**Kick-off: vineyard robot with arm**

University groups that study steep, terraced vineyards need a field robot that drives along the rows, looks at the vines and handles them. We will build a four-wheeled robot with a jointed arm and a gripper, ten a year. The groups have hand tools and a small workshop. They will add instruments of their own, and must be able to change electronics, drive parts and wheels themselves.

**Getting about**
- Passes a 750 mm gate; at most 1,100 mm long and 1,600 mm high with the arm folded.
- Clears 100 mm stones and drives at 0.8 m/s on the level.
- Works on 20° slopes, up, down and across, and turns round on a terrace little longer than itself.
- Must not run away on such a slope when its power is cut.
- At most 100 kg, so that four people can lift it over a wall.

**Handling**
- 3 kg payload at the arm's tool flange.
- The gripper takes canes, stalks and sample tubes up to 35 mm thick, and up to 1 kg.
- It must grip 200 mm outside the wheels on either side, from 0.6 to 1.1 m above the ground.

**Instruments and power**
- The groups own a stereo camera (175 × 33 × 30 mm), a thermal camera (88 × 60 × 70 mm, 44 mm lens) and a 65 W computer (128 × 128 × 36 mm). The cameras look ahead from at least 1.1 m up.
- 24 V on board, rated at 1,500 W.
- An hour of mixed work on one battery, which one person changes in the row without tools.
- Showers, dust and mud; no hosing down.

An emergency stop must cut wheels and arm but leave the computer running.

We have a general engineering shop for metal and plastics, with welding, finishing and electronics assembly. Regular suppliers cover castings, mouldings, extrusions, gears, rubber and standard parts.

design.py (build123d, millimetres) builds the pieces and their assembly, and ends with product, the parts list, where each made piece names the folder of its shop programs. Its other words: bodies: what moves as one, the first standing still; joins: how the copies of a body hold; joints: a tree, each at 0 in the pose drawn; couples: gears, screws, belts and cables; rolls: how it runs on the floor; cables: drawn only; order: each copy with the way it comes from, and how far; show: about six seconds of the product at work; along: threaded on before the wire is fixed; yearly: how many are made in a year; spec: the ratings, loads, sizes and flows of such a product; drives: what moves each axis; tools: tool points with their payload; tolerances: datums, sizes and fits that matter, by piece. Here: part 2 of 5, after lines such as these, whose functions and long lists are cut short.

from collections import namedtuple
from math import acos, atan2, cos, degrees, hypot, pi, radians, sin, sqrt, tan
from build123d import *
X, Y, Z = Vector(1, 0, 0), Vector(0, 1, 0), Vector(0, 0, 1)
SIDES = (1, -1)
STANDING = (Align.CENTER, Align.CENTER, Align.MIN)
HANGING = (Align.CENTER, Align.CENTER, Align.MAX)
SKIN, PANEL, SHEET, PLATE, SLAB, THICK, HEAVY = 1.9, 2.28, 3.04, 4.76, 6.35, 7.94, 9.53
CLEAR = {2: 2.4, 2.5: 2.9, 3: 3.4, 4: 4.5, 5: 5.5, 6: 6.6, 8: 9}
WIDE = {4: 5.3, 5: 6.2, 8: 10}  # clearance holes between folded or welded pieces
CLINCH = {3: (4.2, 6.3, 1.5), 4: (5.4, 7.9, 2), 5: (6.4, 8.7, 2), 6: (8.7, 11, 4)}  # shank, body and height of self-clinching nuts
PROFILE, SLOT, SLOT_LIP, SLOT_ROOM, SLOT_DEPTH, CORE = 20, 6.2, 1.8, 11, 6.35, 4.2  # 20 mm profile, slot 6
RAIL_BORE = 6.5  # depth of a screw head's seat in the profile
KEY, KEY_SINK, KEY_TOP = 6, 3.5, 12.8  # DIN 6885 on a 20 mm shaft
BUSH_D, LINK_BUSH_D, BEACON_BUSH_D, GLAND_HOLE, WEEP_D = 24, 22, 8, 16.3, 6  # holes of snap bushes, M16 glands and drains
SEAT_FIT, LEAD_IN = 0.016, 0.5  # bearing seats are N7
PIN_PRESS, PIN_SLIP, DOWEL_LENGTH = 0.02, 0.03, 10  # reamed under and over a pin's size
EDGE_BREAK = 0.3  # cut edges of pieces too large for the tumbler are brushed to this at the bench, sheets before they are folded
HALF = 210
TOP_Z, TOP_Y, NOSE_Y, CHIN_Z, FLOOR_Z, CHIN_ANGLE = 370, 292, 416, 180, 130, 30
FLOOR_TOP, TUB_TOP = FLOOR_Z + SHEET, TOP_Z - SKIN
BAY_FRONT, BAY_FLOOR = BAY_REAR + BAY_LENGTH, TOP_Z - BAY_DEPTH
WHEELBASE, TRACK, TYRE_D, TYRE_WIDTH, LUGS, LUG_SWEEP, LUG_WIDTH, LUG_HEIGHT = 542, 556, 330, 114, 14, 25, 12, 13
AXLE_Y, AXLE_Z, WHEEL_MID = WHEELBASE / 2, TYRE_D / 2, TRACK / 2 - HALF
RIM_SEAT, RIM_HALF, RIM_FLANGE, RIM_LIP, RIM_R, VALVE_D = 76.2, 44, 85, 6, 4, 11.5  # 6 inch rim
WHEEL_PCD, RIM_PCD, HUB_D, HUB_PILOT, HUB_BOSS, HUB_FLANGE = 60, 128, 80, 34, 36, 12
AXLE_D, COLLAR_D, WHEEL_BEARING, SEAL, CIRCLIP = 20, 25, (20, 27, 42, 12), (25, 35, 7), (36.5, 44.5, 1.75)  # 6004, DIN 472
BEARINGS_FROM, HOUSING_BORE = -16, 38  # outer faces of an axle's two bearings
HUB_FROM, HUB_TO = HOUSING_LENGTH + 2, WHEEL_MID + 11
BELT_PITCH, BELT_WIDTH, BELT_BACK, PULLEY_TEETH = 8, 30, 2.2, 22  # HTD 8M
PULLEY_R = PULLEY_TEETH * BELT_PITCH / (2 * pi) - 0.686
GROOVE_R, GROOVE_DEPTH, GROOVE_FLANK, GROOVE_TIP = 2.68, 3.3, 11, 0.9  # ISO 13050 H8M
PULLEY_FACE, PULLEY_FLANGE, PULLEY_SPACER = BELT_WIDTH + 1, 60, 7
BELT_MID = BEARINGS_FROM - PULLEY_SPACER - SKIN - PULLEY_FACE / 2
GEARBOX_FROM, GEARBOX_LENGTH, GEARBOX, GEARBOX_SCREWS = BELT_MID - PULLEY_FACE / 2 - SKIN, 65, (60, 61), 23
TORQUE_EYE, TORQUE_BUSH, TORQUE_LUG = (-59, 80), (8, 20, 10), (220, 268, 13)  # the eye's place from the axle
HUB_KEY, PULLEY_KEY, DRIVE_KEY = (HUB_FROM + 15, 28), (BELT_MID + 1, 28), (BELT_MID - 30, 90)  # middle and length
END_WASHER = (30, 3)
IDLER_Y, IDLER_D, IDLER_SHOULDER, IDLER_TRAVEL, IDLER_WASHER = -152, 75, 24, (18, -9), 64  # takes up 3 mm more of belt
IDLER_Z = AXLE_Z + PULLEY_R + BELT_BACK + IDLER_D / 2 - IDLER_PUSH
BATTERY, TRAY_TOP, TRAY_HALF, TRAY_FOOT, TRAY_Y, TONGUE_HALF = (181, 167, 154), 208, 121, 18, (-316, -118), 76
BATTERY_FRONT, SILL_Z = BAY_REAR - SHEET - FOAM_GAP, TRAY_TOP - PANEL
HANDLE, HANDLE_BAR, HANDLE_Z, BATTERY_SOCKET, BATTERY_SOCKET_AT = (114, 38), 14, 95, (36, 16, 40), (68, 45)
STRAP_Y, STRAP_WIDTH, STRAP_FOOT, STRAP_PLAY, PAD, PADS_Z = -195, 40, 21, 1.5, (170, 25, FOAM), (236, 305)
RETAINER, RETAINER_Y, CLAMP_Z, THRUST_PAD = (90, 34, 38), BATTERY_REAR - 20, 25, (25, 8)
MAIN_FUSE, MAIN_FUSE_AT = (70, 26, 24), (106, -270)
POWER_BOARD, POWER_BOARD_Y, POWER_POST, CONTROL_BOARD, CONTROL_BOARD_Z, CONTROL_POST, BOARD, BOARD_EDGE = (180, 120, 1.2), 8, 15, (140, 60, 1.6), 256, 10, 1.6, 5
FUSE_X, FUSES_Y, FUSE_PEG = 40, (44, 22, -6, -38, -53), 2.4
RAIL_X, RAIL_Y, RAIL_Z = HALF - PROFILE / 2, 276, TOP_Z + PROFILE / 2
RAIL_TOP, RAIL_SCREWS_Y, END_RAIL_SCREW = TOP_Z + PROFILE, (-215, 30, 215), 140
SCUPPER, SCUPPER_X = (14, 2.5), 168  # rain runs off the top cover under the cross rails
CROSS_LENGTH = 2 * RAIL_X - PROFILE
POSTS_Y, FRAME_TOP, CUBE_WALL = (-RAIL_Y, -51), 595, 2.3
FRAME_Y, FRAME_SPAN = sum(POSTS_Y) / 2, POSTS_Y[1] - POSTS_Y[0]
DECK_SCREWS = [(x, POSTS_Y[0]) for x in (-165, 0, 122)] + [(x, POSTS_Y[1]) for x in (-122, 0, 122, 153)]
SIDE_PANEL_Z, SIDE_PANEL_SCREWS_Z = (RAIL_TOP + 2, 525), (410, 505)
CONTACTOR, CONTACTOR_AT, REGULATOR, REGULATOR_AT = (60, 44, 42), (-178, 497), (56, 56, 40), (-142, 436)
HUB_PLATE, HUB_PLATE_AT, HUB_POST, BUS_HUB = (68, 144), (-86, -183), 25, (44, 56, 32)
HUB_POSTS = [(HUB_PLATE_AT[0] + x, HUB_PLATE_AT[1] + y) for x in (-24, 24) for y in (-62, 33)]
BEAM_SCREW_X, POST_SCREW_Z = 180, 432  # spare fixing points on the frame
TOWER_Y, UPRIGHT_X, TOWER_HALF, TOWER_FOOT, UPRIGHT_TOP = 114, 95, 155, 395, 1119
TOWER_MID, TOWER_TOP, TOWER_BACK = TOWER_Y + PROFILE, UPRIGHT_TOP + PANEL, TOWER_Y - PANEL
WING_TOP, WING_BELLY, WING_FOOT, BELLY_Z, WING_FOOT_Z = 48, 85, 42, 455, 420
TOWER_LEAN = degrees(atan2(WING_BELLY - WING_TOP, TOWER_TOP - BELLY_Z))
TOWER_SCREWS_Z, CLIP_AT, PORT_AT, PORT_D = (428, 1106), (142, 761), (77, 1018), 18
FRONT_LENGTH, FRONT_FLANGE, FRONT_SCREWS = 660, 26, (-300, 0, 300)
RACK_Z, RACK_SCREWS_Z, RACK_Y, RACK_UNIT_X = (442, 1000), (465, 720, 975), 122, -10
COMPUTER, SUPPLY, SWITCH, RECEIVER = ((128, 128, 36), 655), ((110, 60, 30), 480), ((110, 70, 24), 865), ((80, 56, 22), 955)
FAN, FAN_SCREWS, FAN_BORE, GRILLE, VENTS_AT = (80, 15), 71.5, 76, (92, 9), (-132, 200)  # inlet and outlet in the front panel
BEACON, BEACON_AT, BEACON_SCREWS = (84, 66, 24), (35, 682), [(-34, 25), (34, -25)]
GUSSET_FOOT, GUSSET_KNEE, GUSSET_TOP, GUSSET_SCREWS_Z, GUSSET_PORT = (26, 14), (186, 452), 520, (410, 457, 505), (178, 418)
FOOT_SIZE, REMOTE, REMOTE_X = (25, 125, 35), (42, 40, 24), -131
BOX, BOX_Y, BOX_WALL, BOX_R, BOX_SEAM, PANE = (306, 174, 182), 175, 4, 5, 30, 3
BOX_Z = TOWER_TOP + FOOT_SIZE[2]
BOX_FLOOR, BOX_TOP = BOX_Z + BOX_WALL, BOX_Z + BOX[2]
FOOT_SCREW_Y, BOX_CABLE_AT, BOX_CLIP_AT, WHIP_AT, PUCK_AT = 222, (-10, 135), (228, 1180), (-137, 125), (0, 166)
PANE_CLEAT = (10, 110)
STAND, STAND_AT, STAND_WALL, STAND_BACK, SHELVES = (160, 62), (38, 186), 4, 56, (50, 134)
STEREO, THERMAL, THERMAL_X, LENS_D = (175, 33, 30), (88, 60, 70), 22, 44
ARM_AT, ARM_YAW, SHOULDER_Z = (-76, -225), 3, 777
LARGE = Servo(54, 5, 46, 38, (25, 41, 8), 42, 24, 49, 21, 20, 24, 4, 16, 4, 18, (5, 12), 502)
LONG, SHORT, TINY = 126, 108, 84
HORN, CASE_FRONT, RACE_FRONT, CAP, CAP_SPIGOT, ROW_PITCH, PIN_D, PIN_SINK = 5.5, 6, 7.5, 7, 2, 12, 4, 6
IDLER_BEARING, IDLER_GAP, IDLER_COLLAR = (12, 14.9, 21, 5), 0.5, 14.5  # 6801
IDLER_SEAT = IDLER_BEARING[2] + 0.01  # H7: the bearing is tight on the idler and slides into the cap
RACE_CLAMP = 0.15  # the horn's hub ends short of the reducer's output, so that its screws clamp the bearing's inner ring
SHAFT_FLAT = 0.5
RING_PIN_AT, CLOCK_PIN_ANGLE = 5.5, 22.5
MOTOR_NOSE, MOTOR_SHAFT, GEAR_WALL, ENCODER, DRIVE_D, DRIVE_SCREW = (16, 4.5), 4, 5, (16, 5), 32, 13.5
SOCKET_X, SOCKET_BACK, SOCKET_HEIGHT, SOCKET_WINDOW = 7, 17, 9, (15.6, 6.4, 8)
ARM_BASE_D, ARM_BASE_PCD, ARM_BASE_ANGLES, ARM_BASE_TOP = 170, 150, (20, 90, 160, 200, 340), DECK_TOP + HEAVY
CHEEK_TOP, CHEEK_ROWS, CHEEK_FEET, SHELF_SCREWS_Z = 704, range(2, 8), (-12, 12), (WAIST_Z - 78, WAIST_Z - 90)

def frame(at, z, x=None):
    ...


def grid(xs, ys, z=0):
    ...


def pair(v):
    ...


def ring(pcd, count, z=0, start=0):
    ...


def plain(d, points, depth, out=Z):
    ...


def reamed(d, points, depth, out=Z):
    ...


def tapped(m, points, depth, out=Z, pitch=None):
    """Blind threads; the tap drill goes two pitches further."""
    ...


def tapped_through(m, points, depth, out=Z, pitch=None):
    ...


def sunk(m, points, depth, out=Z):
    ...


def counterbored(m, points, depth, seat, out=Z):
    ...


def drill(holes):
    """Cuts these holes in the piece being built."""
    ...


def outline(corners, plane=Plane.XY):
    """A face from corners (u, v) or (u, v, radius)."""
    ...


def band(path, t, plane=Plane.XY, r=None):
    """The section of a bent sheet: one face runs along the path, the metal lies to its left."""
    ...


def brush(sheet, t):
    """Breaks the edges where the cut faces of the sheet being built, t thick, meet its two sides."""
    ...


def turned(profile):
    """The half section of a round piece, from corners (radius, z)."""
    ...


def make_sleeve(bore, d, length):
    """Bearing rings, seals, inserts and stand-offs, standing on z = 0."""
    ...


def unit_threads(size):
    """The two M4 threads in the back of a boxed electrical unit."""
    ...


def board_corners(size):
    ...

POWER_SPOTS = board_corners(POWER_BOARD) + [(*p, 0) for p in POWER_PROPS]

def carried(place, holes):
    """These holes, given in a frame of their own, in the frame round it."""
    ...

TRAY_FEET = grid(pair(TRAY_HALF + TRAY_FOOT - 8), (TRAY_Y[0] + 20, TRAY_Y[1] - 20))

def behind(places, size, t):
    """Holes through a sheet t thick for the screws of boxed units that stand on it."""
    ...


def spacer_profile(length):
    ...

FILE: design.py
def make_axle_spacer(length):
    with BuildPart() as spacer:
        revolve(turned(spacer_profile(length)), Axis.Z)
    return spacer.part


def axle_end(driven):
    return GEARBOX_FROM - GEARBOX_LENGTH * driven


def axle_profile(driven):
    """Bearing seats are k6; pulley, gearbox and hub slide on."""
    slip, seat, inner, outer = AXLE_D / 2 - 0.015, AXLE_D / 2 + 0.005, axle_end(driven) + 0.5, HUB_TO - 0.5
    return [
        (0, inner), (slip - 0.8, inner), (slip, inner + 0.8), (slip, BEARINGS_FROM - 0.5), (seat, BEARINGS_FROM), (seat, HOUSING_BORE), (COLLAR_D / 2 - 0.5, HOUSING_BORE), (COLLAR_D / 2, HOUSING_BORE + 0.5),
        (COLLAR_D / 2, HUB_FROM), (slip, HUB_FROM), (slip, outer - 0.8), (slip - 0.8, outer), (0, outer),
    ]


def axle_keys(driven):
    """Side, middle and length: hub and pulley have two keys each, and on a driven axle one of them runs on through the gearbox."""
    return [(1, *HUB_KEY), (-1, *HUB_KEY), (1, *(DRIVE_KEY if driven else PULLEY_KEY)), (-1, *PULLEY_KEY)]


def axle_holes(driven):
    return tapped(8, [(0, 0, HUB_TO - 0.5)], 20) + tapped(8, [(0, 0, axle_end(driven) + 0.5)], 20, -Z)


def key_pocket(side, z, length):
    """P9: the key is driven in."""
    with BuildSketch(Plane(key_seat(side, z))) as pocket:
        SlotOverall(length, KEY - PIN_PRESS)
    return pocket.sketch


def key_seat(side, z):
    return frame((side * (AXLE_D / 2 - KEY_SINK), 0, z), X * side, Z)


def make_axle(driven):
    with BuildPart() as axle:
        revolve(turned(axle_profile(driven)), Axis.Z)
        for side, z, length in axle_keys(driven):
            extrude(key_pocket(side, z, length), KEY, X * side, mode=Mode.SUBTRACT)
        drill(axle_holes(driven))
    return axle.part


def keyways(z0, z1, play=0, count=2):
    with Locations((0, 0, z0)), PolarLocations(0, count):
        Box(KEY_TOP + play, KEY + play, z1 - z0, align=(Align.MIN, Align.CENTER, Align.MIN), mode=Mode.SUBTRACT)


PULLEY_PROFILE = [(AXLE_D / 2 + LEAD_IN, 0), (PULLEY_R, 0), (PULLEY_R, PULLEY_FACE), (AXLE_D / 2 + LEAD_IN, PULLEY_FACE), (AXLE_D / 2, PULLEY_FACE - LEAD_IN), (AXLE_D / 2, LEAD_IN)]
GROOVE_AT, FLANK = X * (PULLEY_R - GROOVE_DEPTH + GROOVE_R), X.rotate(Axis.Z, GROOVE_FLANK)


def make_pulley():
    """Each groove has a round root, flanks that open, and rounded tips."""
    root = GROOVE_AT + Z.cross(FLANK) * GROOVE_R
    mouth = root + FLANK * GROOVE_DEPTH
    with BuildSketch() as groove:
        with BuildLine():
            ThreePointArc(root, GROOVE_AT - X * GROOVE_R, (root.X, -root.Y))
            Polyline(root, mouth, (mouth.X, -mouth.Y), (root.X, -root.Y))
        make_face()
    with BuildPart() as pulley:
        with BuildSketch() as teeth:
            Circle(PULLEY_R)
            with PolarLocations(0, PULLEY_TEETH):
                add(groove.sketch, mode=Mode.SUBTRACT)
            fillet([v for e in teeth.edges().filter_by(GeomType.LINE) for v in e.vertices() if hypot(v.X, v.Y) > PULLEY_R - 0.01], GROOVE_TIP)
        extrude(amount=PULLEY_FACE)
        revolve(turned([(0, 0), PULLEY_PROFILE[0], *PULLEY_PROFILE[:2:-1], (0, PULLEY_FACE)]), Axis.Z, mode=Mode.SUBTRACT)
        keyways(0, PULLEY_FACE)
    return pulley.part


def make_pulley_flange():
    with BuildPart() as flange:
        with BuildSketch():
            Circle(PULLEY_FLANGE / 2)
            Circle(AXLE_D / 2 + 0.2, mode=Mode.SUBTRACT)
        extrude(amount=SKIN)
        keyways(0, SKIN, 0.3)
    return flange.part


def make_idler_washer():
    """It covers the slot wherever the idler is set."""
    return make_sleeve(CLEAR[8], IDLER_WASHER, SKIN)


def belt_loop(above):
    """The face inside a line that runs round both pulleys, so far above their rims, and under the idler."""
    rear, front, idler = X * -AXLE_Y, X * AXLE_Y, Vector(IDLER_Y, IDLER_Z - AXLE_Z)
    r, bend = PULLEY_R + above, IDLER_D / 2 + BELT_BACK - above
    down, up = ((idler - c).normalized().rotate(Axis.Z, s * degrees(acos((r + bend) / (idler - c).length))) for c, s in zip((rear, front), SIDES))
    with BuildSketch() as loop:
        with BuildLine():
            ThreePointArc(rear - Y * r, rear - X * r, rear + down * r)
            Line(rear + down * r, idler - down * bend)
            ThreePointArc(idler - down * bend, idler - Y * bend, idler - up * bend)
            Line(idler - up * bend, front + up * r)
            ThreePointArc(front + up * r, front + X * r, front - Y * r)
            Line(front - Y * r, rear - Y * r)
        make_face()
    return loop.sketch


def make_belt():
    line = belt_loop(-0.7).wire()
    count = round(line.length / BELT_PITCH)
    teeth = [line @ (k / count) for k in range(count)]
    with BuildPart() as belt:
        with BuildSketch():
            add(belt_loop(BELT_BACK))
            add(belt_loop(0), mode=Mode.SUBTRACT)
            with Locations(*[p for p in teeth if hypot(abs(p.X) - AXLE_Y, p.Y) > PULLEY_R + BELT_PITCH / 2]):
                Circle(GROOVE_R - 0.15)  # teeth on the wraps are left out
        extrude(amount=BELT_WIDTH / 2, both=True)
    return belt.part


IDLER_THREAD = tapped(8, [(0, 0, 0)], 16)  # for a button head, low enough for the rear tyre to pass it


def make_belt_idler():
    """A sealed back idler on a tapped steel spindle; z = 0 is the side wall's inner face."""
    far, near = BELT_MID + PLATE - BELT_WIDTH / 2 - 1, BELT_MID + PLATE + BELT_WIDTH / 2 + 1
    with BuildPart() as idler:
        revolve(turned([(0, far), (IDLER_D / 2, far, 1), (IDLER_D / 2, near, 1), (IDLER_SHOULDER / 2, near), (IDLER_SHOULDER / 2, 0), (0, 0)]), Axis.Z)
        drill(IDLER_THREAD)
    return idler.part


GEARMOTOR_THREADS = tapped(5, grid(pair(GEARBOX_SCREWS), pair(GEARBOX_SCREWS), -GEARBOX[1] / 2), 12, -Z)


def make_gearmotor():
    """The right-angle gearbox rides on the axle, clear of the floor; planetary stage, motor and encoder stand on it along y."""
    with BuildPart() as motor:
        Box(GEARBOX[0], GEARBOX[0], GEARBOX[1])
        revolve(outline([(0, GEARBOX[0] / 2), (29, GEARBOX[0] / 2), (29, 66), (38, 70), (38, 175, 4), (22, 175), (22, 193, 3), (0, 193)]), Axis.Y)
        Cylinder(16.1, GEARBOX_LENGTH, mode=Mode.SUBTRACT)
        drill(GEARMOTOR_THREADS)
    return motor.part


TORQUE_ARM_SCREWS = plain(CLEAR[5], grid(pair(GEARBOX_SCREWS), pair(GEARBOX_SCREWS), SLAB), SLAB)
TORQUE_ARM_HOLES = TORQUE_ARM_SCREWS + reamed(TORQUE_BUSH[1], [(*TORQUE_EYE, SLAB)], SLAB)


def make_torque_arm():
    """It only keeps the gearmotor from turning; its rubber bush takes up the tub's tolerances and flexing."""
    half, eye = GEARBOX[0] / 2, Vector(TORQUE_EYE)
    rim = Z.cross(eye).normalized() * (TORQUE_BUSH[1] / 2 + 6)
    with BuildPart() as arm:
        with BuildSketch():
            RectangleRounded(GEARBOX[0], GEARBOX[0], 3)
            Polygon(eye + rim, (-half, -half / 3), (half / 3, half), eye - rim, align=None)
            with Locations(eye):
                Circle(rim.length)
            Circle(END_WASHER[0] / 2 + 3, mode=Mode.SUBTRACT)
        extrude(amount=SLAB)
        drill(TORQUE_ARM_HOLES)
    return arm.part


def make_gearmotor_output():
    with BuildPart() as shaft:
        Cylinder(16, GEARBOX_LENGTH)
        Cylinder(AXLE_D / 2, GEARBOX_LENGTH, mode=Mode.SUBTRACT)
        keyways(-GEARBOX_LENGTH / 2, GEARBOX_LENGTH / 2, count=1)
    return shaft.part


HUB_FACE = WHEEL_MID - SKIN
HUB_HOLES = tapped_through(8, ring(WHEEL_PCD, 4, HUB_FACE, 45), HUB_FLANGE)
HUB_PROFILE = [
    (AXLE_D / 2 + 0.5, HUB_FROM), (HUB_BOSS / 2, HUB_FROM), (HUB_BOSS / 2, HUB_FACE - HUB_FLANGE), (HUB_D / 2, HUB_FACE - HUB_FLANGE), (HUB_D / 2, HUB_FACE), (HUB_PILOT / 2, HUB_FACE),
    (HUB_PILOT / 2, HUB_TO - 0.8), (HUB_PILOT / 2 - 0.8, HUB_TO), (AXLE_D / 2, HUB_TO), (AXLE_D / 2, HUB_FROM + 0.5),
]


def make_hub():
    with BuildPart() as hub:
        revolve(turned(HUB_PROFILE), Axis.Z)
        keyways(HUB_FROM, HUB_TO)
        drill(HUB_HOLES)
    return hub.part


RIM_PATH = [(HUB_PILOT / 2 + 0.25, 0), (RIM_SEAT, 0), (RIM_SEAT, RIM_HALF), (RIM_FLANGE + 2, RIM_HALF), (RIM_FLANGE + RIM_LIP, RIM_HALF + RIM_LIP)]
RIM_BOLTS = plain(CLEAR[8], ring(WHEEL_PCD, 4, SKIN, 45), SKIN)
RIM_VALVE = plain(VALVE_D, [(RIM_SEAT, 0, RIM_HALF / 2 - 4)], SKIN + 1, X)
RIM_CLAMPS = plain(CLEAR[6], ring(RIM_PCD, 6, SKIN, 30), SKIN)  # these hold the halves together when the wheel is off
RIM_HOLES = {"inner": RIM_BOLTS + RIM_CLAMPS, "outer": RIM_BOLTS + RIM_CLAMPS + RIM_VALVE}


def make_rim(half):
    with BuildPart() as rim:
        revolve(band(RIM_PATH, SKIN, Plane.XZ, RIM_R), Axis.Z)
        drill(RIM_HOLES[half])
    return rim.part


def tyre_lug(side, angle):
    """One bar of the chevron, from the crown out over the shoulder."""
    r, w, bed = TYRE_D / 2, TYRE_WIDTH / 2, TYRE_D / 2 - LUG_HEIGHT
    trail = r * radians(LUG_SWEEP) / 2
    along = LUG_WIDTH * hypot(1, 2 * trail / w) / 2
    root = [(r, -w / 4), (bed - 4, -w / 4), (bed - 4, w - 19), (bed - 22, w - 7), (bed - 14, w), (r - 7, w)]
    plan = [(-trail - along + 2, 1), (-trail, -7), (trail + along, w + 1), (trail - along, w + 1)]
    with BuildPart() as lug:
        with BuildSketch(Plane.XZ.rotated((0, 0, angle - 45))):
            with BuildLine():
                Polyline(*[(u, side * v) for u, v in root])
                crown = Line((r, -side * w / 4), (r, side * w / 3))
                TangentArc(crown @ 1, (r - 7, side * w), tangent=crown % 1)
            make_face()
        revolve(axis=Axis.Z, revolution_arc=90)
        extrude(outline([(u, side * v) for u, v in plan], Plane.YZ.rotated((0, 0, angle))), r + 1, X.rotate(Axis.Z, angle), mode=Mode.INTERSECT)
    return lug.part


def make_tyre():
    """13 x 5.00-6, with chevron lugs; its beads are stretched onto the rim."""
    w, bed, bead = TYRE_WIDTH / 2, TYRE_D / 2 - LUG_HEIGHT, RIM_SEAT - 1.6
    outside = [(bed, w - 11, 16), (118, w + 1, 40), (RIM_FLANGE + 12, w - 4, 6), (RIM_FLANGE + 3, RIM_HALF), (bead, RIM_HALF, RIM_R + 1.5)]
    half = outside + [(bead, RIM_HALF - 16), (RIM_SEAT + 16, RIM_HALF - 8), (118, w - 8, 20), (bed - 9, w - 18, 10)]
    lugs = [tyre_lug(SIDES[k % 2], 180 * k / LUGS) for k in range(2 * LUGS)]
    with BuildPart() as tyre:
        revolve(turned(half + [(c[0], -c[1], *c[2:]) for c in half[::-1]]), Axis.Z)
        add(lugs)
    return tyre.part


def make_valve():
    with BuildPart() as valve:
        revolve(turned([(0, -3), (VALVE_D / 2, -3), (VALVE_D / 2, 5), (4, 10), (4, 16), (5, 16), (5, 24, 1), (0, 24)]), Axis.Z)
    return valve.part


# ================================================================ battery and boards
TRAY_PATH = [(-TRAY_HALF - TRAY_FOOT, 0), (PANEL - TRAY_HALF, 0), (PANEL - TRAY_HALF, TRAY_TOP - FLOOR_TOP - PANEL)]
TRAY_PATH += [(-x, z) for x, z in TRAY_PATH[::-1]]
STRAP_HALF, STRAP_TOP = BATTERY[0] / 2 + STRAP_PLAY, BATTERY[2] + STRAP_PLAY
STRAP_PATH = [(-STRAP_HALF - STRAP_FOOT, 0), (-STRAP_HALF, 0), (-STRAP_HALF, STRAP_TOP)]
STRAP_PATH += [(-x, z) for x, z in STRAP_PATH[::-1]]
STRAP_HOLES = plain(CLEAR[5], grid(pair(STRAP_HALF + STRAP_FOOT - 7), [0], SKIN), SKIN)
RETAINER_PATH = [(-RETAINER[1], 0), (0, 0), (0, RETAINER[2])]
RETAINER_HOLES = plain(CLEAR[5], grid(pair(RETAINER[0] / 2 - 12), [-RETAINER[1] / 2 - 2], SHEET), SHEET)
RETAINER_NUT = plain(CLINCH[6][0], [(0, 0, CLAMP_Z)], SHEET, Y)
THRUST_THREAD = tapped(6, [(0, 0, THRUST_PAD[1])], 5)
TRAY_FOOT_NUTS = plain(CLINCH[5][0], [(x, y, PANEL) for x, y, _ in TRAY_FEET], PANEL)
TRAY_TOP_NUTS = plain(CLINCH[5][0], [(h.at.X, h.at.Y + y, TRAY_TOP - FLOOR_TOP - PANEL) for holes, y in ((STRAP_HOLES, STRAP_Y), (RETAINER_HOLES, RETAINER_Y)) for h in holes], PANEL, -Z)
MAIN_FUSE_PLACE = Pos(*MAIN_FUSE_AT, TRAY_TOP - FLOOR_TOP) * Rot(0, 0, 90)
TRAY_FUSE_SCREWS = behind([MAIN_FUSE_PLACE], MAIN_FUSE, PANEL)


def make_battery_tray():
    """Its tongue runs level to the door's sill, and lies on it."""
    with BuildPart() as tray:
        extrude(band(TRAY_PATH, PANEL, Plane.XZ.offset(-TRAY_Y[0])), TRAY_Y[1] - TRAY_Y[0], Y)
        end = SKIN + 2 - NOSE_Y
        extrude(outline([(-TONGUE_HALF, TRAY_Y[0]), (-TONGUE_HALF, end, 4), (TONGUE_HALF, end, 4), (TONGUE_HALF, TRAY_Y[0])], Plane.XY.offset(SILL_Z - FLOOR_TOP)), PANEL, Z)
        drill(TRAY_FOOT_NUTS + TRAY_TOP_NUTS + TRAY_FUSE_SCREWS)
    return tray.part


def make_battery_strap():
    """The battery slides freely through it, and can't jump or slip aside."""
    with BuildPart() as strap:
        extrude(band(STRAP_PATH, SKIN, Plane.XZ), STRAP_WIDTH / 2, both=True)
        drill(STRAP_HOLES)
    return strap.part


def make_battery_pad():
    """The clamp screw squeezes the battery against two of these, which keep it off the screw heads in the bay's wall."""
    with BuildPart() as pad:
        Box(*PAD, align=HANGING)
    return pad.part


def make_battery_retainer():
    with BuildPart() as retainer:
        extrude(band(RETAINER_PATH, SHEET, Plane.YZ), RETAINER[0] / 2, both=True)
        drill(RETAINER_HOLES + RETAINER_NUT)
    return retainer.part


def make_thrust_pad():
    with BuildPart() as pad:
        revolve(turned([(0, 0), (THRUST_PAD[0] / 2, 0, 1), (THRUST_PAD[0] / 2, 3), (6, THRUST_PAD[1]), (0, THRUST_PAD[1])]), Axis.Z)
        drill(plain(6, [THRUST_THREAD[0].at], THRUST_THREAD[0].depth))
    return pad.part


def make_battery():
    with BuildPart() as battery:
        with BuildSketch():
            RectangleRounded(*BATTERY[:2], 5)
        extrude(amount=BATTERY[2])
        with BuildSketch(Plane.XY.offset(HANDLE_Z)):
            with Locations((0, -BATTERY[1] / 2)):
                RectangleRounded(HANDLE[0] + 2 * HANDLE_BAR, 2 * (HANDLE[1] + HANDLE_BAR), HANDLE_BAR + 6)
                RectangleRounded(HANDLE[0], 2 * HANDLE[1], 6, mode=Mode.SUBTRACT)
        extrude(amount=HANDLE_BAR / 2, both=True)  # the handle by which it is drawn out and carried
        with Locations((BATTERY_SOCKET_AT[0], -(BATTERY[1] + BATTERY_SOCKET[1]) / 2, BATTERY_SOCKET_AT[1])):
            Box(*BATTERY_SOCKET)
    return battery.part


POWER_PLACE, CONTROL_PLACE = Pos(0, POWER_BOARD_Y, BAY_FLOOR - SHEET + POWER_POST), frame((0, BAY_FRONT + CONTROL_POST, CONTROL_BOARD_Z), Y, X)


def make_board(size, screws, holes=()):
    with BuildPart() as board:
        Box(*size, align=STANDING)
        drill([*plain(3.2, screws, size[2], -Z), *holes])
    return board.part


def make_power_board():
    return make_board(POWER_BOARD, POWER_SPOTS, plain(FUSE_PEG, grid([FUSE_X], FUSES_Y), POWER_BOARD[2], -Z))


def make_controller_board():
    return make_board(CONTROL_BOARD, board_corners(CONTROL_BOARD))


# ================================================================ profiles; z runs along them from 0
def cell_centres(cells):
    return [PROFILE * (k - (cells - 1) / 2) for k in range(cells)]


def profile_corners(cells):
    """The outline of a slotted profile, one cell wide in x and so many in y."""
    floor, side = SLOT_ROOM / 2 - (SLOT_DEPTH - SLOT_LIP - 1.6), PROFILE / 2
    half = [(SLOT / 2, 0), (SLOT / 2, SLOT_LIP), (SLOT_ROOM / 2, SLOT_LIP), (SLOT_ROOM / 2, SLOT_LIP + 1.6), (floor, SLOT_DEPTH)]
    slot, corners = [(-u, v) for u, v in half] + half[::-1], []
    for out, reach, width, centres in ((X, side, side * cells, cell_centres(cells)), (Y, side * cells, side, [0]), (-X, side, side * cells, cell_centres(cells)), (-Y, side * cells, side, [0])):
        run = [(0.8 - width, 0), *[(c + u, v) for c in centres for u, v in slot], (width - 0.8, 0)]
        corners += [tuple(out * (reach - v) + Z.cross(out) * u)[:2] for u, v in run]
    return corners


def profile_section(cells):
    with BuildSketch() as section:
        Polygon(*profile_corners(cells), align=None)
        with Locations(*[(0, y) for y in cell_centres(cells)]):
            Circle(CORE / 2, mode=Mode.SUBTRACT)
        if cells == 2:
            RectangleRounded(PROFILE - 2 * SLOT_LIP, PROFILE - SLOT_ROOM - 2 * SLOT_LIP, 1, mode=Mode.SUBTRACT)
    return section.sketch


def core_threads(length, cells=1):
    return tapped_through(5, grid([0], cell_centres(cells), length), 14) + tapped_through(5, grid([0], cell_centres(cells)), 14, -Z)


def rail_seats(out, along, across=(0,)):
    """Seats for M5 heads, sunk below the face that looks out that way."""
    return counterbored(5, [out * PROFILE / 2 + Z * z + Y * y for z in along for y in across], PROFILE, RAIL_BORE, out)


SIDE_RAIL_LENGTH = 2 * RAIL_Y + PROFILE
TOWER_CORES = [TOWER_MID + y for y in cell_centres(2)]


def side_rail_holes(side):
    """x is up; z = 0 is the rear end."""
    along = lambda ys: [y + SIDE_RAIL_LENGTH / 2 for y in ys]
    return rail_seats(X, along(RAIL_SCREWS_Y)), rail_seats(-X, along(POSTS_Y)), rail_seats(Y * side, along([*TOWER_CORES, RAIL_Y]))


END_RAIL_HOLES = rail_seats(X, [CROSS_LENGTH / 2 + x for x in pair(END_RAIL_SCREW)])
TOWER_BAR_SEATS = rail_seats(-X, [CROSS_LENGTH / 2 + x for x in pair(UPRIGHT_X)], cell_centres(2))
POST_LENGTH, TIE_LENGTH, UPRIGHT_LENGTH = FRAME_TOP - PROFILE - RAIL_TOP, FRAME_SPAN - PROFILE, UPRIGHT_TOP - RAIL_TOP
PROFILES = {
    "Right rail": (1, SIDE_RAIL_LENGTH, sum(side_rail_holes(1), [])),
    "Left rail": (1, SIDE_RAIL_LENGTH, sum(side_rail_holes(-1), [])),
    "End rail": (1, CROSS_LENGTH, core_threads(CROSS_LENGTH) + END_RAIL_HOLES),
    "Post": (1, POST_LENGTH, core_threads(POST_LENGTH)),
    "Deck beam": (1, CROSS_LENGTH, core_threads(CROSS_LENGTH)),
    "Deck tie": (1, TIE_LENGTH, core_threads(TIE_LENGTH)),
    "Tower bar": (2, CROSS_LENGTH, core_threads(CROSS_LENGTH, 2) + TOWER_BAR_SEATS),
    "Upright": (2, UPRIGHT_LENGTH, core_threads(UPRIGHT_LENGTH, 2)),
}


SCUPPERS = dict.fromkeys(("End rail", "Tower bar"), [CROSS_LENGTH / 2 + x for x in pair(SCUPPER_X)])


def make_profile(name):
    cells, length, holes = PROFILES[name]
    with BuildPart() as profile:
        extrude(profile_section(cells), length, Z)
        if length == SIDE_RAIL_LENGTH:  # only the side rails' ends lie open
            chamfer([e for end in profile.faces().filter_by(Plane.XY) for e in end.outer_wire().edges()], EDGE_BREAK)
        for z in SCUPPERS.get(name, ()):
            with Locations((-PROFILE / 2, 0, z)):
                Box(2 * SCUPPER[1], cells * PROFILE, SCUPPER[0], mode=Mode.SUBTRACT)
        drill(holes)
    return profile.part


# ================================================================ deck and what is under it
ARM = Pos(*ARM_AT, 0) * Rot(0, 0, ARM_YAW)
ARM_BASE_BOLTS = sunk(5, [ring(ARM_BASE_PCD, 1, HEAVY, a)[0] for a in ARM_BASE_ANGLES], HEAVY)
DECK_BOLTS = plain(CLEAR[5], [(x, y - FRAME_Y, PLATE) for x, y in DECK_SCREWS], PLATE)

DECK_NUTS = plain(CLINCH[5][0], [(ARM * Pos(h.at.X, h.at.Y)).position - Y * FRAME_Y for h in ARM_BASE_BOLTS], PLATE, -Z)
BEAM_SCREW = plain(5, [(BEAM_SCREW_X, POSTS_Y[0] - PROFILE / 2, FRAME_TOP - PROFILE / 2)], 0, -Y)
POST_SCREW = plain(5, [(RAIL_X, POSTS_Y[1] - PROFILE / 2, POST_SCREW_Z)], 0, -Y)


def make_deck(brushed=True):
    with BuildPart() as deck:
        with BuildSketch():
            RectangleRounded(2 * HALF, FRAME_SPAN + PROFILE, 2)
        extrude(amount=PLATE)
        if brushed:
            brush(deck, PLATE)
        drill(DECK_BOLTS + DECK_NUTS)
    return deck.part


SIDE_PANEL_X = PROFILE / 2 - RAIL_X
SIDE_PANEL_BOLTS = plain(CLEAR[5], grid(POSTS_Y, SIDE_PANEL_SCREWS_Z, PANEL), PANEL)
SIDE_PANEL_SCREWS = behind([Pos(*CONTACTOR_AT, PANEL)], CONTACTOR, PANEL) + behind([Pos(*REGULATOR_AT, PANEL)], REGULATOR, PANEL)


def make_side_panel():
    with BuildPart() as panel:
        with BuildSketch():
            with Locations((FRAME_Y, sum(SIDE_PANEL_Z) / 2)):
                RectangleRounded(FRAME_SPAN + PROFILE - 2, SIDE_PANEL_Z[1] - SIDE_PANEL_Z[0], 3)
        extrude(amount=PANEL)
        drill(SIDE_PANEL_BOLTS + SIDE_PANEL_SCREWS)
    return panel.part


HUB_PLATE_BOLTS = plain(CLEAR[3], [(x - HUB_PLATE_AT[0], y - HUB_PLATE_AT[1], PANEL) for x, y in HUB_POSTS], PANEL)
BUS_HUB_PLACE = Pos(-8, -14, PANEL)
HUB_PLATE_SCREWS = behind([BUS_HUB_PLACE], BUS_HUB, PANEL)


def make_hub_plate():
    with BuildPart() as plate:
        with BuildSketch():
            RectangleRounded(*HUB_PLATE, 2)
        extrude(amount=PANEL)
        drill(HUB_PLATE_BOLTS + HUB_PLATE_SCREWS)
    return plate.part


def make_plug(length, width, high):
    """A keyed power plug; its lead leaves toward +x."""
    with BuildPart() as plug:
        with BuildSketch():
            RectangleRounded(length, width, 3)
        extrude(amount=high)
        with Locations((-length / 2, 0, high / 2)), GridLocations(0, width / 2 - 1, 1, 2):
            Box(10, width / 2 - 4, high - 4, mode=Mode.SUBTRACT)
    return plug.part


# ================================================================ tower
BACK_PATH = [(-TOWER_HALF, WING_BELLY), (-TOWER_HALF, 0), (TOWER_HALF, 0), (TOWER_HALF, WING_BELLY)]
BACK = Pos(0, TOWER_BACK, 0)
FRONT_PANEL = Pos(0, TOWER_BACK + WING_TOP, TOWER_TOP) * Rot(TOWER_LEAN, 0, 0) * Pos(0, 0, -FRONT_LENGTH / 2 - 3)
FRONT_HALF = TOWER_HALF - PANEL
FRONT_PATH = [(FRONT_HALF, -FRONT_FLANGE), (FRONT_HALF, 0), (-FRONT_HALF, 0), (-FRONT_HALF, -FRONT_FLANGE)]
FRONT_NUTS = [h for s in SIDES for h in plain(CLINCH[4][0], [(s * (FRONT_HALF - PANEL), 10 - FRONT_FLANGE, z) for z in FRONT_SCREWS], PANEL, X * -s)]
WING_SCREWS = [plain(WIDE[4], [(BACK.inverse() * FRONT_PANEL * Pos(h.at - h.out * 2 * PANEL)).position], PANEL, -h.out)[0] for h in FRONT_NUTS]
BACK_BOLTS = plain(CLEAR[5], [(x, 0, z) for x in pair(UPRIGHT_X) for z in TOWER_SCREWS_Z], PANEL, -Y)
BACK_CLIPS = plain(CLEAR[4], [(x, 0, CLIP_AT[1]) for x in pair(CLIP_AT[0])], PANEL, -Y)
BACK_NUTS = plain(CLINCH[3][0], [(BEACON_AT[0] + x, PANEL, BEACON_AT[1] + z) for x, z in BEACON_SCREWS], PANEL, Y)
BACK_PORTS = plain(PORT_D, [(x, 0, PORT_AT[1]) for x in pair(PORT_AT[0])], PANEL, -Y)
BEACON_PORT = plain(BEACON_BUSH_D, [(BEACON_AT[0] + 31, 0, BEACON_AT[1] + 4)], PANEL, -Y)


def make_tower_back(brushed=True):
    with BuildPart() as back:
        extrude(band(BACK_PATH, PANEL, Plane.XY.offset(TOWER_FOOT)), TOWER_TOP - TOWER_FOOT, Z)
        wing = [(0, TOWER_FOOT), (WING_FOOT, TOWER_FOOT), (WING_FOOT, WING_FOOT_Z), (WING_BELLY, BELLY_Z), (WING_TOP, TOWER_TOP), (0, TOWER_TOP)]
        extrude(outline(wing, Plane.YZ), TOWER_HALF, both=True, mode=Mode.INTERSECT)
        drill(BACK_PORTS)
        if brushed:
            brush(back, PANEL)
        drill(WING_SCREWS + BACK_BOLTS + BACK_CLIPS + BACK_NUTS + BEACON_PORT)
    return back.part


VENTS = [frame((RACK_UNIT_X, 0, z), Y, X) for z in VENTS_AT]
VENT_SPOTS = grid(pair(FAN_SCREWS / 2), pair(FAN_SCREWS / 2))
FAN_THREADS = tapped_through(4, VENT_SPOTS, FAN[1])
GRILLE_HOLES = plain(CLEAR[4], [(x, y, GRILLE[1]) for x, y, _ in VENT_SPOTS], GRILLE[1])
OUTLET_NUTS = carried(VENTS[1] * Pos(0, 0, -PANEL), plain(CLINCH[4][0], VENT_SPOTS, PANEL, -Z))


def make_tower_front(brushed=True):
    with BuildPart() as front:
        extrude(band(FRONT_PATH, PANEL), FRONT_LENGTH / 2, both=True)
        if brushed:
            brush(front, PANEL)
        drill([h for vent in VENTS for h in carried(vent, plain(FAN_BORE, [(0, 0, 0)], PANEL))] + carried(VENTS[0], plain(CLEAR[4], VENT_SPOTS, PANEL)))
        drill(FRONT_NUTS + OUTLET_NUTS)
    return front.part


def make_fan():
    """It hangs inside the front panel, and blows outside air onto the computer's fins; its blades are left out"""
    with BuildPart() as fan:
        with BuildSketch():
            RectangleRounded(FAN[0], FAN[0], 4)
            Circle(FAN_BORE / 2, mode=Mode.SUBTRACT)
            Circle(FAN_BORE / 5)
            with PolarLocations(0, 2):
                Rectangle(FAN[0], 3, rotation=45)
                Rectangle(FAN[0], 3, rotation=-45)
        extrude(amount=-FAN[1])
        drill(FAN_THREADS)
    return fan.part


def make_grille():
    """Its louvres fall outward, toward +y, and shed the rain."""
    with BuildPart() as grille:
        with BuildSketch(Plane.YZ):
            with Locations((0, GRILLE[1] / 2)), GridLocations(7, 0, 10, 1):
                Rectangle(GRILLE[1] + 1, 1.2, rotation=45)
        extrude(amount=FAN_BORE / 2 + 1, both=True)
        with BuildSketch():
            RectangleRounded(GRILLE[0], GRILLE[0], 5)
            Circle(FAN_BORE / 2, mode=Mode.SUBTRACT)
        extrude(amount=GRILLE[1])
        drill(GRILLE_HOLES)
    return grille.part


CAP_PORT = plain(BUSH_D, [(BOX_CABLE_AT[0], BOX_CABLE_AT[1] - TOWER_MID, PANEL)], PANEL)
REMOTE_PORT = plain(13, [(REMOTE_X, 0, PANEL)], PANEL)


def make_tower_cap(brushed=True):
    with BuildPart() as cap:
        with BuildSketch():
            with Locations((0, (WING_TOP - PANEL) / 2 + TOWER_Y - TOWER_MID)):
                RectangleRounded(2 * FRONT_HALF - 0.6, WING_TOP - PANEL - 0.6, 3)
        extrude(amount=PANEL)
        if brushed:
            brush(cap, PANEL)
        drill(plain(CLEAR[5], grid(pair(UPRIGHT_X), cell_centres(2), PANEL), PANEL) + CAP_PORT + REMOTE_PORT)
    return cap.part


RACK_HALF, RACK_FACE, RACK_EDGE = UPRIGHT_X - PROFILE / 2 - 0.5, TOWER_Y + 2 * PROFILE, UPRIGHT_X + PROFILE / 2 - 1
RACK_PATH = [(-RACK_EDGE, RACK_FACE), (-RACK_HALF, RACK_FACE), (-RACK_HALF, RACK_Y)]
RACK_PATH += [(-x, y) for x, y in RACK_PATH[::-1]]
RACK_UNITS = {"Tower converter": SUPPLY, "Computer": COMPUTER, "Network switch": SWITCH, "Satellite receiver": RECEIVER}
RACK_PLACES = {name: frame((RACK_UNIT_X, RACK_Y + PANEL, z), Y, X) for name, (_, z) in RACK_UNITS.items()}
RACK_BOLTS = plain(CLEAR[5], [(x, RACK_FACE + PANEL, z) for x in pair(UPRIGHT_X) for z in RACK_SCREWS_Z], PANEL, Y)
RACK_SCREWS = [h for name, (size, _) in RACK_UNITS.items() for h in behind([RACK_PLACES[name]], size, PANEL)]
RACK_PORT = plain(BEACON_BUSH_D, [(BEACON_PORT[0].at.X, RACK_Y + PANEL, BEACON_PORT[0].at.Z)], PANEL, Y)


def make_inner_plate():
    """A hat section between the uprights. Its units face the front panel; their sockets look up and down, into 60 mm or more of free room."""
    with BuildPart() as plate:
        extrude(band(RACK_PATH, PANEL, Plane.XY.offset(RACK_Z[0])), RACK_Z[1] - RACK_Z[0], Z)
        drill(RACK_BOLTS + RACK_SCREWS + RACK_PORT)
    return plate.part


def gusset_path(side):
    x = side * (UPRIGHT_X + PROFILE / 2 + SHEET)
    return [(x - side * GUSSET_FOOT[0], RAIL_TOP), (x, RAIL_TOP), (x, GUSSET_TOP)][::side]


def gusset_holes(side):
    """Screws into the upright, the screw into the front rail, and a way for cables."""
    x, out = side * (UPRIGHT_X + PROFILE / 2 + SHEET), X * side
    foot = plain(WIDE[5], [(side * (UPRIGHT_X - 4), RAIL_Y, RAIL_TOP + SHEET)], SHEET)
    return plain(CLEAR[5], [(x, TOWER_CORES[1], z) for z in GUSSET_SCREWS_Z], SHEET, out), foot, plain(BUSH_D, [(x, *GUSSET_PORT)], SHEET, out)


def make_gusset(side):
    """It braces an upright against the front rail."""
    rear, heel, toe, clear = TOWER_MID, TOWER_MID + PROFILE + 4, RAIL_Y + PROFILE / 2, RAIL_TOP + 3 * SHEET
    corners = [(rear, clear, 3), (heel, clear), (heel, RAIL_TOP), (toe, RAIL_TOP), (toe, RAIL_TOP + GUSSET_FOOT[1], 3), (*GUSSET_KNEE, 20), (heel, GUSSET_TOP, 5), (rear, GUSSET_TOP, 3)]
    with BuildPart() as gusset:
        extrude(band(gusset_path(side), SHEET, Plane.XZ), toe, Y)
        extrude(outline(corners, Plane.YZ), TOWER_HALF, both=True, mode=Mode.INTERSECT)
        drill(sum(gusset_holes(side), []))
    return gusset.part


BEACON_HOLES = counterbored(3, [(*p, BEACON[2]) for p in BEACON_SCREWS], BEACON[2], BEACON[2] - 5)


def make_beacon_housing():
    with BuildPart() as housing:
        with BuildSketch():
            RectangleRounded(*BEACON[:2], 4)
        extrude(amount=BEACON[2])
        chamfer(housing.edges().group_by(Axis.Z)[-1], 1)
        with BuildSketch():
            RectangleRounded(BEACON[0] - 5, BEACON[1] - 5, 1.5)
            with Locations(*[(x * 1.06, y * 1.08) for x, y in BEACON_SCREWS]):
                RectangleRounded(15, 15, 5, mode=Mode.SUBTRACT)
        extrude(amount=BEACON[2] - 2.4, mode=Mode.SUBTRACT)
        drill(BEACON_HOLES)
    return housing.part


# ================================================================ sensor box; its origin is the middle of its underside
FOOT_Y = TOWER_Y + FOOT_SIZE[1] / 2
FOOT_INSERT = plain(6, [(0, FOOT_SCREW_Y - FOOT_Y, FOOT_SIZE[2])], 10)


def make_box_foot():
    with BuildPart() as foot:
        with BuildSketch():
            RectangleRounded(*FOOT_SIZE[:2], 3)
        extrude(amount=FOOT_SIZE[2])
        drill(plain(CLEAR[5] + 0.3, grid([0], [y - FOOT_Y for y in TOWER_CORES], FOOT_SIZE[2]), FOOT_SIZE[2]) + FOOT_INSERT)
    return foot.part


SHELL_PATH = [(BOX_SEAM + 0.2, 0), (BOX[0] / 2, 0), (BOX[0] / 2, BOX[2]), (-BOX[0] / 2, BOX[2]), (-BOX[0] / 2, 0), (BOX_SEAM - 0.2, 0)]
SHELL_BOLTS = plain(CLEAR[5], grid(pair(UPRIGHT_X), [y - BOX_Y for y in TOWER_CORES], BOX_WALL), BOX_WALL)
SHELL_SCREWS = plain(CLEAR[5], grid(pair(UPRIGHT_X), [FOOT_SCREW_Y - BOX_Y], BOX_WALL), BOX_WALL)
STAND_FEET = grid((-48, 22), [-8])
SHELL_STAND_SCREWS = plain(CLEAR[3], [(STAND_AT[0] + x, STAND_AT[1] - BOX_Y + y, 0) for x, y, _ in STAND_FEET], BOX_WALL, -Z)
SHELL_CLIP = plain(CLEAR[4], [(BOX[0] / 2, BOX_CLIP_AT[0] - BOX_Y, BOX_CLIP_AT[1] - BOX_Z)], BOX_WALL, X)
SHELL_HOLES = [
    *SHELL_BOLTS,
    *SHELL_SCREWS,
    *SHELL_STAND_SCREWS,
    *SHELL_CLIP,
    *plain(BUSH_D, [(BOX_CABLE_AT[0], BOX_CABLE_AT[1] - BOX_Y, BOX_WALL)], BOX_WALL),
    *plain(8.4, [(x, y - BOX_Y, BOX[2]) for x, y in (WHIP_AT, PUCK_AT)], BOX_WALL),
]


def make_box_shell():
    with BuildPart() as shell:
        extrude(band(SHELL_PATH, BOX_WALL, Plane.XZ, BOX_R), BOX[1] / 2, both=True)
        drill(SHELL_HOLES)
    return shell.part


PANE_SPOTS = [(-BOX[0] / 2 + BOX_WALL + PANE_CLEAT[0] / 2, 0), (BOX[0] / 2 - BOX_WALL - PANE_CLEAT[0] / 2, 0), (0, -BOX[2] / 2 + BOX_WALL + PANE_CLEAT[0] / 2)]
PANE_HOLES = plain(3.2, [(*p, PANE) for p in PANE_SPOTS], PANE)
PANE_CLEAT_HOLES = plain(2.3, [(0, 0, 0)], PANE_CLEAT[0])


# Acrylic is opaque to heat, so the thermal camera's lens stands in a hole of the front pane
LENS_PORT = plain(LENS_D + 1.2, [(-STAND_AT[0] - THERMAL_X, BOX_WALL + SHELVES[0] + STAND_WALL + (THERMAL[2] - BOX[2]) / 2, PANE)], PANE)


def make_pane(ports=()):
    with BuildPart() as pane:
        with BuildSketch():
            RectangleRounded(BOX[0] - 2 * BOX_WALL - 0.8, BOX[2] - 2 * BOX_WALL - 0.8, BOX_R)
        extrude(amount=PANE)
        drill([*PANE_HOLES, *ports])
    return pane.part


def make_pane_cleat():
    with BuildPart() as cleat:
        Box(PANE_CLEAT[0], PANE_CLEAT[1], PANE_CLEAT[0], align=HANGING)
        drill(PANE_CLEAT_HOLES)
    return cleat.part


STAND_PLACE = Pos(*STAND_AT, BOX_FLOOR)
STEREO_PLACE = Pos(5 - STAND_AT[0], 12, SHELVES[1] + STAND_WALL)
THERMAL_PLACE = Pos(THERMAL_X, 0, SHELVES[0] + STAND_WALL)
STAND_SCREWS = behind([STEREO_PLACE], (60,), STAND_WALL) + behind([THERMAL_PLACE], THERMAL, STAND_WALL)


def make_sensor_stand():
    with BuildPart() as stand:
        with BuildSketch(Plane.XZ):
            Rectangle(STAND[0], SHELVES[1] + STAND_WALL, align=(Align.CENTER, Align.MIN))
            for low, high in zip((0, SHELVES[0]), SHELVES):
                with Locations((0, (low + STAND_WALL + high) / 2)):
                    RectangleRounded(STAND[0] - 2 * STAND_WALL, high - low - STAND_WALL, 2, mode=Mode.SUBTRACT)
        extrude(amount=STAND[1] / 2, both=True)
        with Locations((-STAND[0] / 2, -STAND[1] / 2, 0)):
            Box(STAND_BACK, STAND_WALL, SHELVES[1], align=Align.MIN)
        with Locations(*STAND_FEET):
            Cylinder(4.5, 10, align=STANDING)
        drill(plain(10, [(STAND_BACK / 2 - STAND[0] / 2, -STAND[1] / 2, 105)], STAND_WALL, -Y) + plain(2.3, STAND_FEET, 10, -Z) + STAND_SCREWS)
        drill([plain(9, [(h.at.X, h.at.Y, z + STAND_WALL)], STAND_WALL)[0] for h in STAND_SCREWS for z in (0, SHELVES[0]) if z < h.at.Z])  # for the driver
    return stand.part


def make_stereo_camera():
    with BuildPart() as camera:
        with BuildSketch(Plane.XZ):
            with Locations((0, STEREO[2] / 2)):
                SlotOverall(STEREO[0], STEREO[2])
        extrude(amount=STEREO[1] / 2, both=True)
        drill(plain(20, grid(pair(60), [STEREO[1] / 2], STEREO[2] / 2), 2, Y) + unit_threads((60,)))
    return camera.part


def make_thermal_camera():
    with BuildPart() as camera:
        with BuildSketch():
            RectangleRounded(*THERMAL[:2], 5)
        extrude(amount=THERMAL[2])
        with Locations(frame((0, THERMAL[1] / 2, THERMAL[2] / 2), Y)):
            Cylinder(LENS_D / 2, BOX_Y + BOX[1] / 2 - STAND_AT[1] - THERMAL[1] / 2, align=STANDING)
        drill(unit_threads(THERMAL))
    return camera.part


def make_whip_antenna():
    """z = 0 is the box's ceiling."""
    with BuildPart() as whip:
        revolve(turned([(0, -64), (6, -64, 3), (6, 0), (4, 0), (4, 12), (3.9, 12), (3.7, 104, 2), (0, 104)]), Axis.Z)
    return whip.part


def make_satellite_antenna():
    with BuildPart() as puck:
        revolve(turned([(0, -9), (4, -9), (4, 0), (32, 0), (32, 15, 9), (0, 17)]), Axis.Z)
    return puck.part


# ================================================================ actuators; z = 0 is the horn's face, the sockets look toward +x
def gear_front(s):
    return RACE_FRONT + s.race[2]


def gear_back(s):
    return gear_front(s) + s.gear_length


def row(s, k):
    return s.first_row + ROW_PITCH * k


def ring_screws(s):
    """Four screws through the case that draw the reducer's ring into its place."""
    return [sunk(3, [way * s.side / 2 - Z * (gear_front(s) + s.gear_length / 2 + 2)], (s.side - s.gear_d) / 2 + 0.3, way)[0] for way in (X, Y, -X, -Y)]


def ring_pins(s):
    """Four dowels, tight in the case and close in the ring, that take the reducer's torque and the bearing's thrust."""
    return [reamed(s.ring_pin[0] - PIN_PRESS, [way * s.side / 2 - Z * (gear_front(s) + RING_PIN_AT)], (s.side - s.gear_d) / 2 + 0.4, way)[0] for way in (X, Y, -X, -Y)]


def socket_places(s, length):
    return [frame((s.side / 2, y, SOCKET_BACK - length), X, Z) for y in pair(SOCKET_X)]


def socket_window(play=0):
    with BuildSketch() as window:
        RectangleRounded(SOCKET_WINDOW[0] - play, SOCKET_WINDOW[1] - play, 2.8)
    return window.sketch


def case_holes(s, length):
    rows = [-row(s, k) for k in range(8) if row(s, k) < length - CAP - 10]
    sides = [h for way in (Y, -Y) for h in tapped(3, [X * x + way * s.side / 2 + Z * z for x in pair(s.column) for z in rows], 7, way)]
    front = tapped(3, grid(pair(s.post), pair(s.post), -CASE_FRONT), 7) * (length == SHORT)
    return sides + front + tapped(3, grid(pair(s.post), pair(s.post), CAP - length), 5.5, -Z) + ring_screws(s) + ring_pins(s)


def case_bore(s, length):
    """From the back: room for motor and driver, the reducer's seat, the bearing's seat, and the lip that it stops on."""
    race, lip = (s.race[1] - SEAT_FIT) / 2, s.race[1] / 2 - 1.5
    return [
        (s.room / 2 + 0.5, CAP - length), (s.room / 2, CAP - length + 0.5), (s.room / 2, -gear_back(s) - 0.5), (s.gear_d / 2 + 0.5, -gear_back(s) - 0.5), (s.gear_d / 2, -gear_back(s)),
        (s.gear_d / 2, 0.3 - gear_front(s)), (race, 0.8 - gear_front(s)), (race, -RACE_FRONT), (lip, -RACE_FRONT), (lip, -CASE_FRONT),
    ]


def make_case(s, length):
    with BuildPart() as case:
        with BuildSketch(Plane.XY.offset(-CASE_FRONT)):
            RectangleRounded(s.side, s.side, s.corner)
        extrude(amount=CASE_FRONT + CAP - length)
        revolve(turned([(0, CAP - length), *case_bore(s, length), (0, -CASE_FRONT)]), Axis.Z, mode=Mode.SUBTRACT)
        for place in socket_places(s, length):
            extrude(place * socket_window(), -SOCKET_WINDOW[2], mode=Mode.SUBTRACT)
        drill(case_holes(s, length))
    return case.part


def cap_screws(s):
    return counterbored(3, grid(pair(s.post), pair(s.post)), CAP, 3.5, -Z)


CAP_THREADS = tapped(2.5, grid([0], pair(DRIVE_SCREW), CAP + CAP_SPIGOT), 5.5)


def make_cap(s):
    """z = 0 is the actuator's back; the spigot is the driver's heat sink."""
    with BuildPart() as cap:
        with BuildSketch():
            RectangleRounded(s.side, s.side, s.corner)
        extrude(amount=CAP)
        Cylinder(s.room / 2 - 0.05, CAP + CAP_SPIGOT, align=STANDING)
        Cylinder(IDLER_SEAT / 2, IDLER_BEARING[3], align=STANDING, mode=Mode.SUBTRACT)
        back, spigot = cap.faces().sort_by(Axis.Z)[0], cap.faces().sort_by(Axis.Z)[-1]
        chamfer(back.edges() + spigot.edges(), LEAD_IN)
        Cylinder(IDLER_BEARING[2] / 2 - 2, IDLER_BEARING[3] + 1, align=STANDING, mode=Mode.SUBTRACT)
        drill(cap_screws(s) + CAP_THREADS)
    return cap.part


def horn_profile(s):
    hub, end = s.race[0] / 2, RACE_CLAMP - gear_front(s)
    return [
        (0, 0), (s.horn_d / 2 - 0.4, 0), (s.horn_d / 2, -0.4), (s.horn_d / 2, -HORN), (hub + 1.8, -HORN), (hub + 1.8, -RACE_FRONT), (hub + 0.005, -RACE_FRONT),
        (hub + 0.005, end + LEAD_IN), (hub - LEAD_IN, end), (0, end),
    ]


def horn_link(s):
    return counterbored(s.link_m, ring(s.link_pcd, 4, start=45), gear_front(s), s.link_m + 0.5)


def horn_dowels(s):
    """With the four screws' friction they carry the reducer's peak torque."""
    return reamed(s.dowel - PIN_PRESS, ring(s.dowel_pcd, 2), gear_front(s))


def clock_pins(s, d, z, angle=CLOCK_PIN_ANGLE):
    """Two dowels on the horn's screw circle clock the next link and carry its torque; these are their holes, through a piece z thick."""
    return reamed(d, ring(s.pcd, 2, z, angle), z)


def horn_pins(s):
    return reamed(s.dowel - PIN_PRESS, ring(s.pcd, 2, start=CLOCK_PIN_ANGLE), HORN)


def horn_holes(s):
    return tapped_through(3, ring(s.pcd, 8), HORN) + horn_link(s) + horn_dowels(s) + horn_pins(s) + reamed(PIN_D - PIN_PRESS, [(0, 0, 0)], gear_front(s))


def make_horn(s):
    with BuildPart() as horn:
        revolve(turned(horn_profile(s)), Axis.Z)
        drill(horn_holes(s))
    return horn.part


def idler_profile(s, high):
    """z = 0 lies on the side plate; the bearing's inner ring is pressed onto the stub as far as the collar."""
    stub, collar, end = IDLER_BEARING[0] / 2 + 0.005, IDLER_COLLAR / 2, high + IDLER_BEARING[3]
    return [
        (0, 0), (s.horn_d / 2, 0), (s.horn_d / 2, high - IDLER_GAP), (collar, high - IDLER_GAP), (collar, high), (stub, high),
        (stub, end - LEAD_IN), (stub - LEAD_IN, end), (0, end),
    ]


def idler_holes(s, high):
    return tapped_through(3, ring(s.pcd, 4), high - IDLER_GAP, -Z) + reamed(PIN_D - PIN_PRESS, [(0, 0, 0)], high + IDLER_BEARING[3], -Z)


def make_idler(s, high):
    with BuildPart() as idler:
        revolve(turned(idler_profile(s, high)), Axis.Z)
        drill(idler_holes(s, high))
    return idler.part


def race_split(s):
    return (s.race[0] + s.race[1]) / 2


def reducer_threads(s):
    radial = [tapped_through(3, [way * (s.gear_d / 2 - 0.02) - Z * (s.gear_length / 2 + 2)], (s.gear_d - s.race[0] - 4.4) / 2, way)[0] for way in (X, Y, -X, -Y)]
    return radial + tapped_through(MOTOR_NOSE[0], [(0, 0, -s.gear_length)], GEAR_WALL, -Z, 1)


def make_reducer_ring(s):
    """z = 0 is the reducer's front. The dowel holes of ring and output are ordered as slip fits."""
    with BuildPart() as ring_gear:
        Cylinder(s.gear_d / 2 - 0.02, s.gear_length, align=HANGING)
        Cylinder(s.race[0] / 2 + 2.2, s.gear_length - GEAR_WALL, align=HANGING, mode=Mode.SUBTRACT)
        Cylinder(race_split(s) / 2 + 0.5, 0.5, align=HANGING, mode=Mode.SUBTRACT)
        drill(reducer_threads(s))
        drill([plain(s.ring_pin[0] + PIN_SLIP, [h.out * s.gear_d / 2 - Z * RING_PIN_AT], (s.gear_d - s.race[0]) / 2 - 1.5, h.out)[0] for h in ring_pins(s)])
    return ring_gear.part


def output_threads(s):
    return tapped(s.link_m, ring(s.link_pcd, 4, start=45), 6)


def make_reducer_output(s):
    length = s.gear_length - GEAR_WALL - 0.3
    with BuildPart() as output:
        Cylinder(s.race[0] / 2 + 1.9, length, align=HANGING)
        drill(output_threads(s) + reamed(s.dowel + PIN_SLIP, ring(s.dowel_pcd, 2), DOWEL_LENGTH / 2 + 1) + plain(9, [(0, 0, -length)], 7, -Z))
    return output.part


def make_reducer_cam():
    """The two-lobed input; it stands on z = 0."""
    with BuildPart() as cam:
        for k, throw in enumerate(pair(0.4)):
            with Locations((throw, 0, 3 * k)):
                Cylinder(3.8, 3, align=STANDING)
        with BuildSketch():
            Circle((MOTOR_SHAFT + PIN_SLIP) / 2)
            split(bisect_by=Plane.YZ.offset(MOTOR_SHAFT / 2 - SHAFT_FLAT), keep=Keep.BOTTOM)
        extrude(amount=6, mode=Mode.SUBTRACT)
    return cam.part


def make_stator(d, length):
    """z = 0 is the motor's face; its threaded nose screws into the reducer."""
    shaft, nose = MOTOR_SHAFT / 2 + 0.05, MOTOR_NOSE[0] / 2
    profile = [(shaft, MOTOR_NOSE[1]), (nose, MOTOR_NOSE[1]), (nose, 0), (d / 2, 0), (d / 2, -length), (4, -length), (4, -length - 2), (shaft, -length - 2)]
    with BuildPart() as stator:
        revolve(turned(profile + [(shaft, 4 - length), (d / 4 + 0.3, 4 - length), (d / 4 + 0.3, -4), (shaft, -4)]), Axis.Z)
    return stator.part


def make_rotor(d, length):
    shaft, tip = MOTOR_SHAFT / 2, GEAR_WALL + 6.5
    with BuildPart() as rotor:
        revolve(turned([(0, tip), (shaft, tip), (shaft, -4.2), (d / 4, -4.2), (d / 4, 4.2 - length), (shaft, 4.2 - length), (shaft, -length - 3), (0, -length - 3)]), Axis.Z)
        with Locations((shaft, 0, tip)):
            Box(2 * SHAFT_FLAT, MOTOR_SHAFT, 6, align=HANGING, mode=Mode.SUBTRACT)
    return rotor.part


def make_encoder():
    with BuildPart() as encoder:
        Cylinder(ENCODER[0] / 2, ENCODER[1], align=HANGING)
        Cylinder(4, 3.5, align=HANGING, mode=Mode.SUBTRACT)
    return encoder.part


DRIVE_HOLES = plain(2.7, grid([0], pair(DRIVE_SCREW), BOARD), BOARD)
HEADER_HEIGHT = 3
DRIVE_HEADERS = {"bus in": ((9, 5), (6, 9)), "bus out": ((9, -5), (6, 9)), "motor": ((-9, 5.5), (4, 10)), "motor encoder": ((0, -7), (7, 3)), "output encoder": ((-11, -5), (3, 7))}


def make_servo_drive():
    """The leads of both bus sockets, the motor and the encoders plug into its keyed headers before the cap is shut."""
    with BuildPart() as drive:
        Cylinder(DRIVE_D / 2, BOARD, align=STANDING)
        with Locations((0, 0, BOARD)):
            Box(7, 7, 1.2, align=STANDING)
            for (x, y), size in DRIVE_HEADERS.values():
                with Locations((x, y)):
                    Box(*size, HEADER_HEIGHT, align=STANDING)
        drill(DRIVE_HOLES)
    return drive.part


def make_bus_socket():
    """A keyed socket for two power and two signal cores, with its angled plug."""
    with BuildPart() as socket:
        extrude(socket_window(0.2), -4)
        with BuildSketch():
            RectangleRounded(SOCKET_WINDOW[0] + 2, SOCKET_WINDOW[1] + 2, 2)
        extrude(amount=SOCKET_HEIGHT)
        chamfer(socket.edges().group_by(Axis.Z)[-1], 1)
    return socket.part


# ================================================================ arm: foot, plates, links and saddles
CHEEK_Y = LARGE.side / 2 + THICK / 2
ARM_BASE_SCREWS = sunk(4, grid(CHEEK_FEET, pair(CHEEK_Y)), HEAVY, -Z)
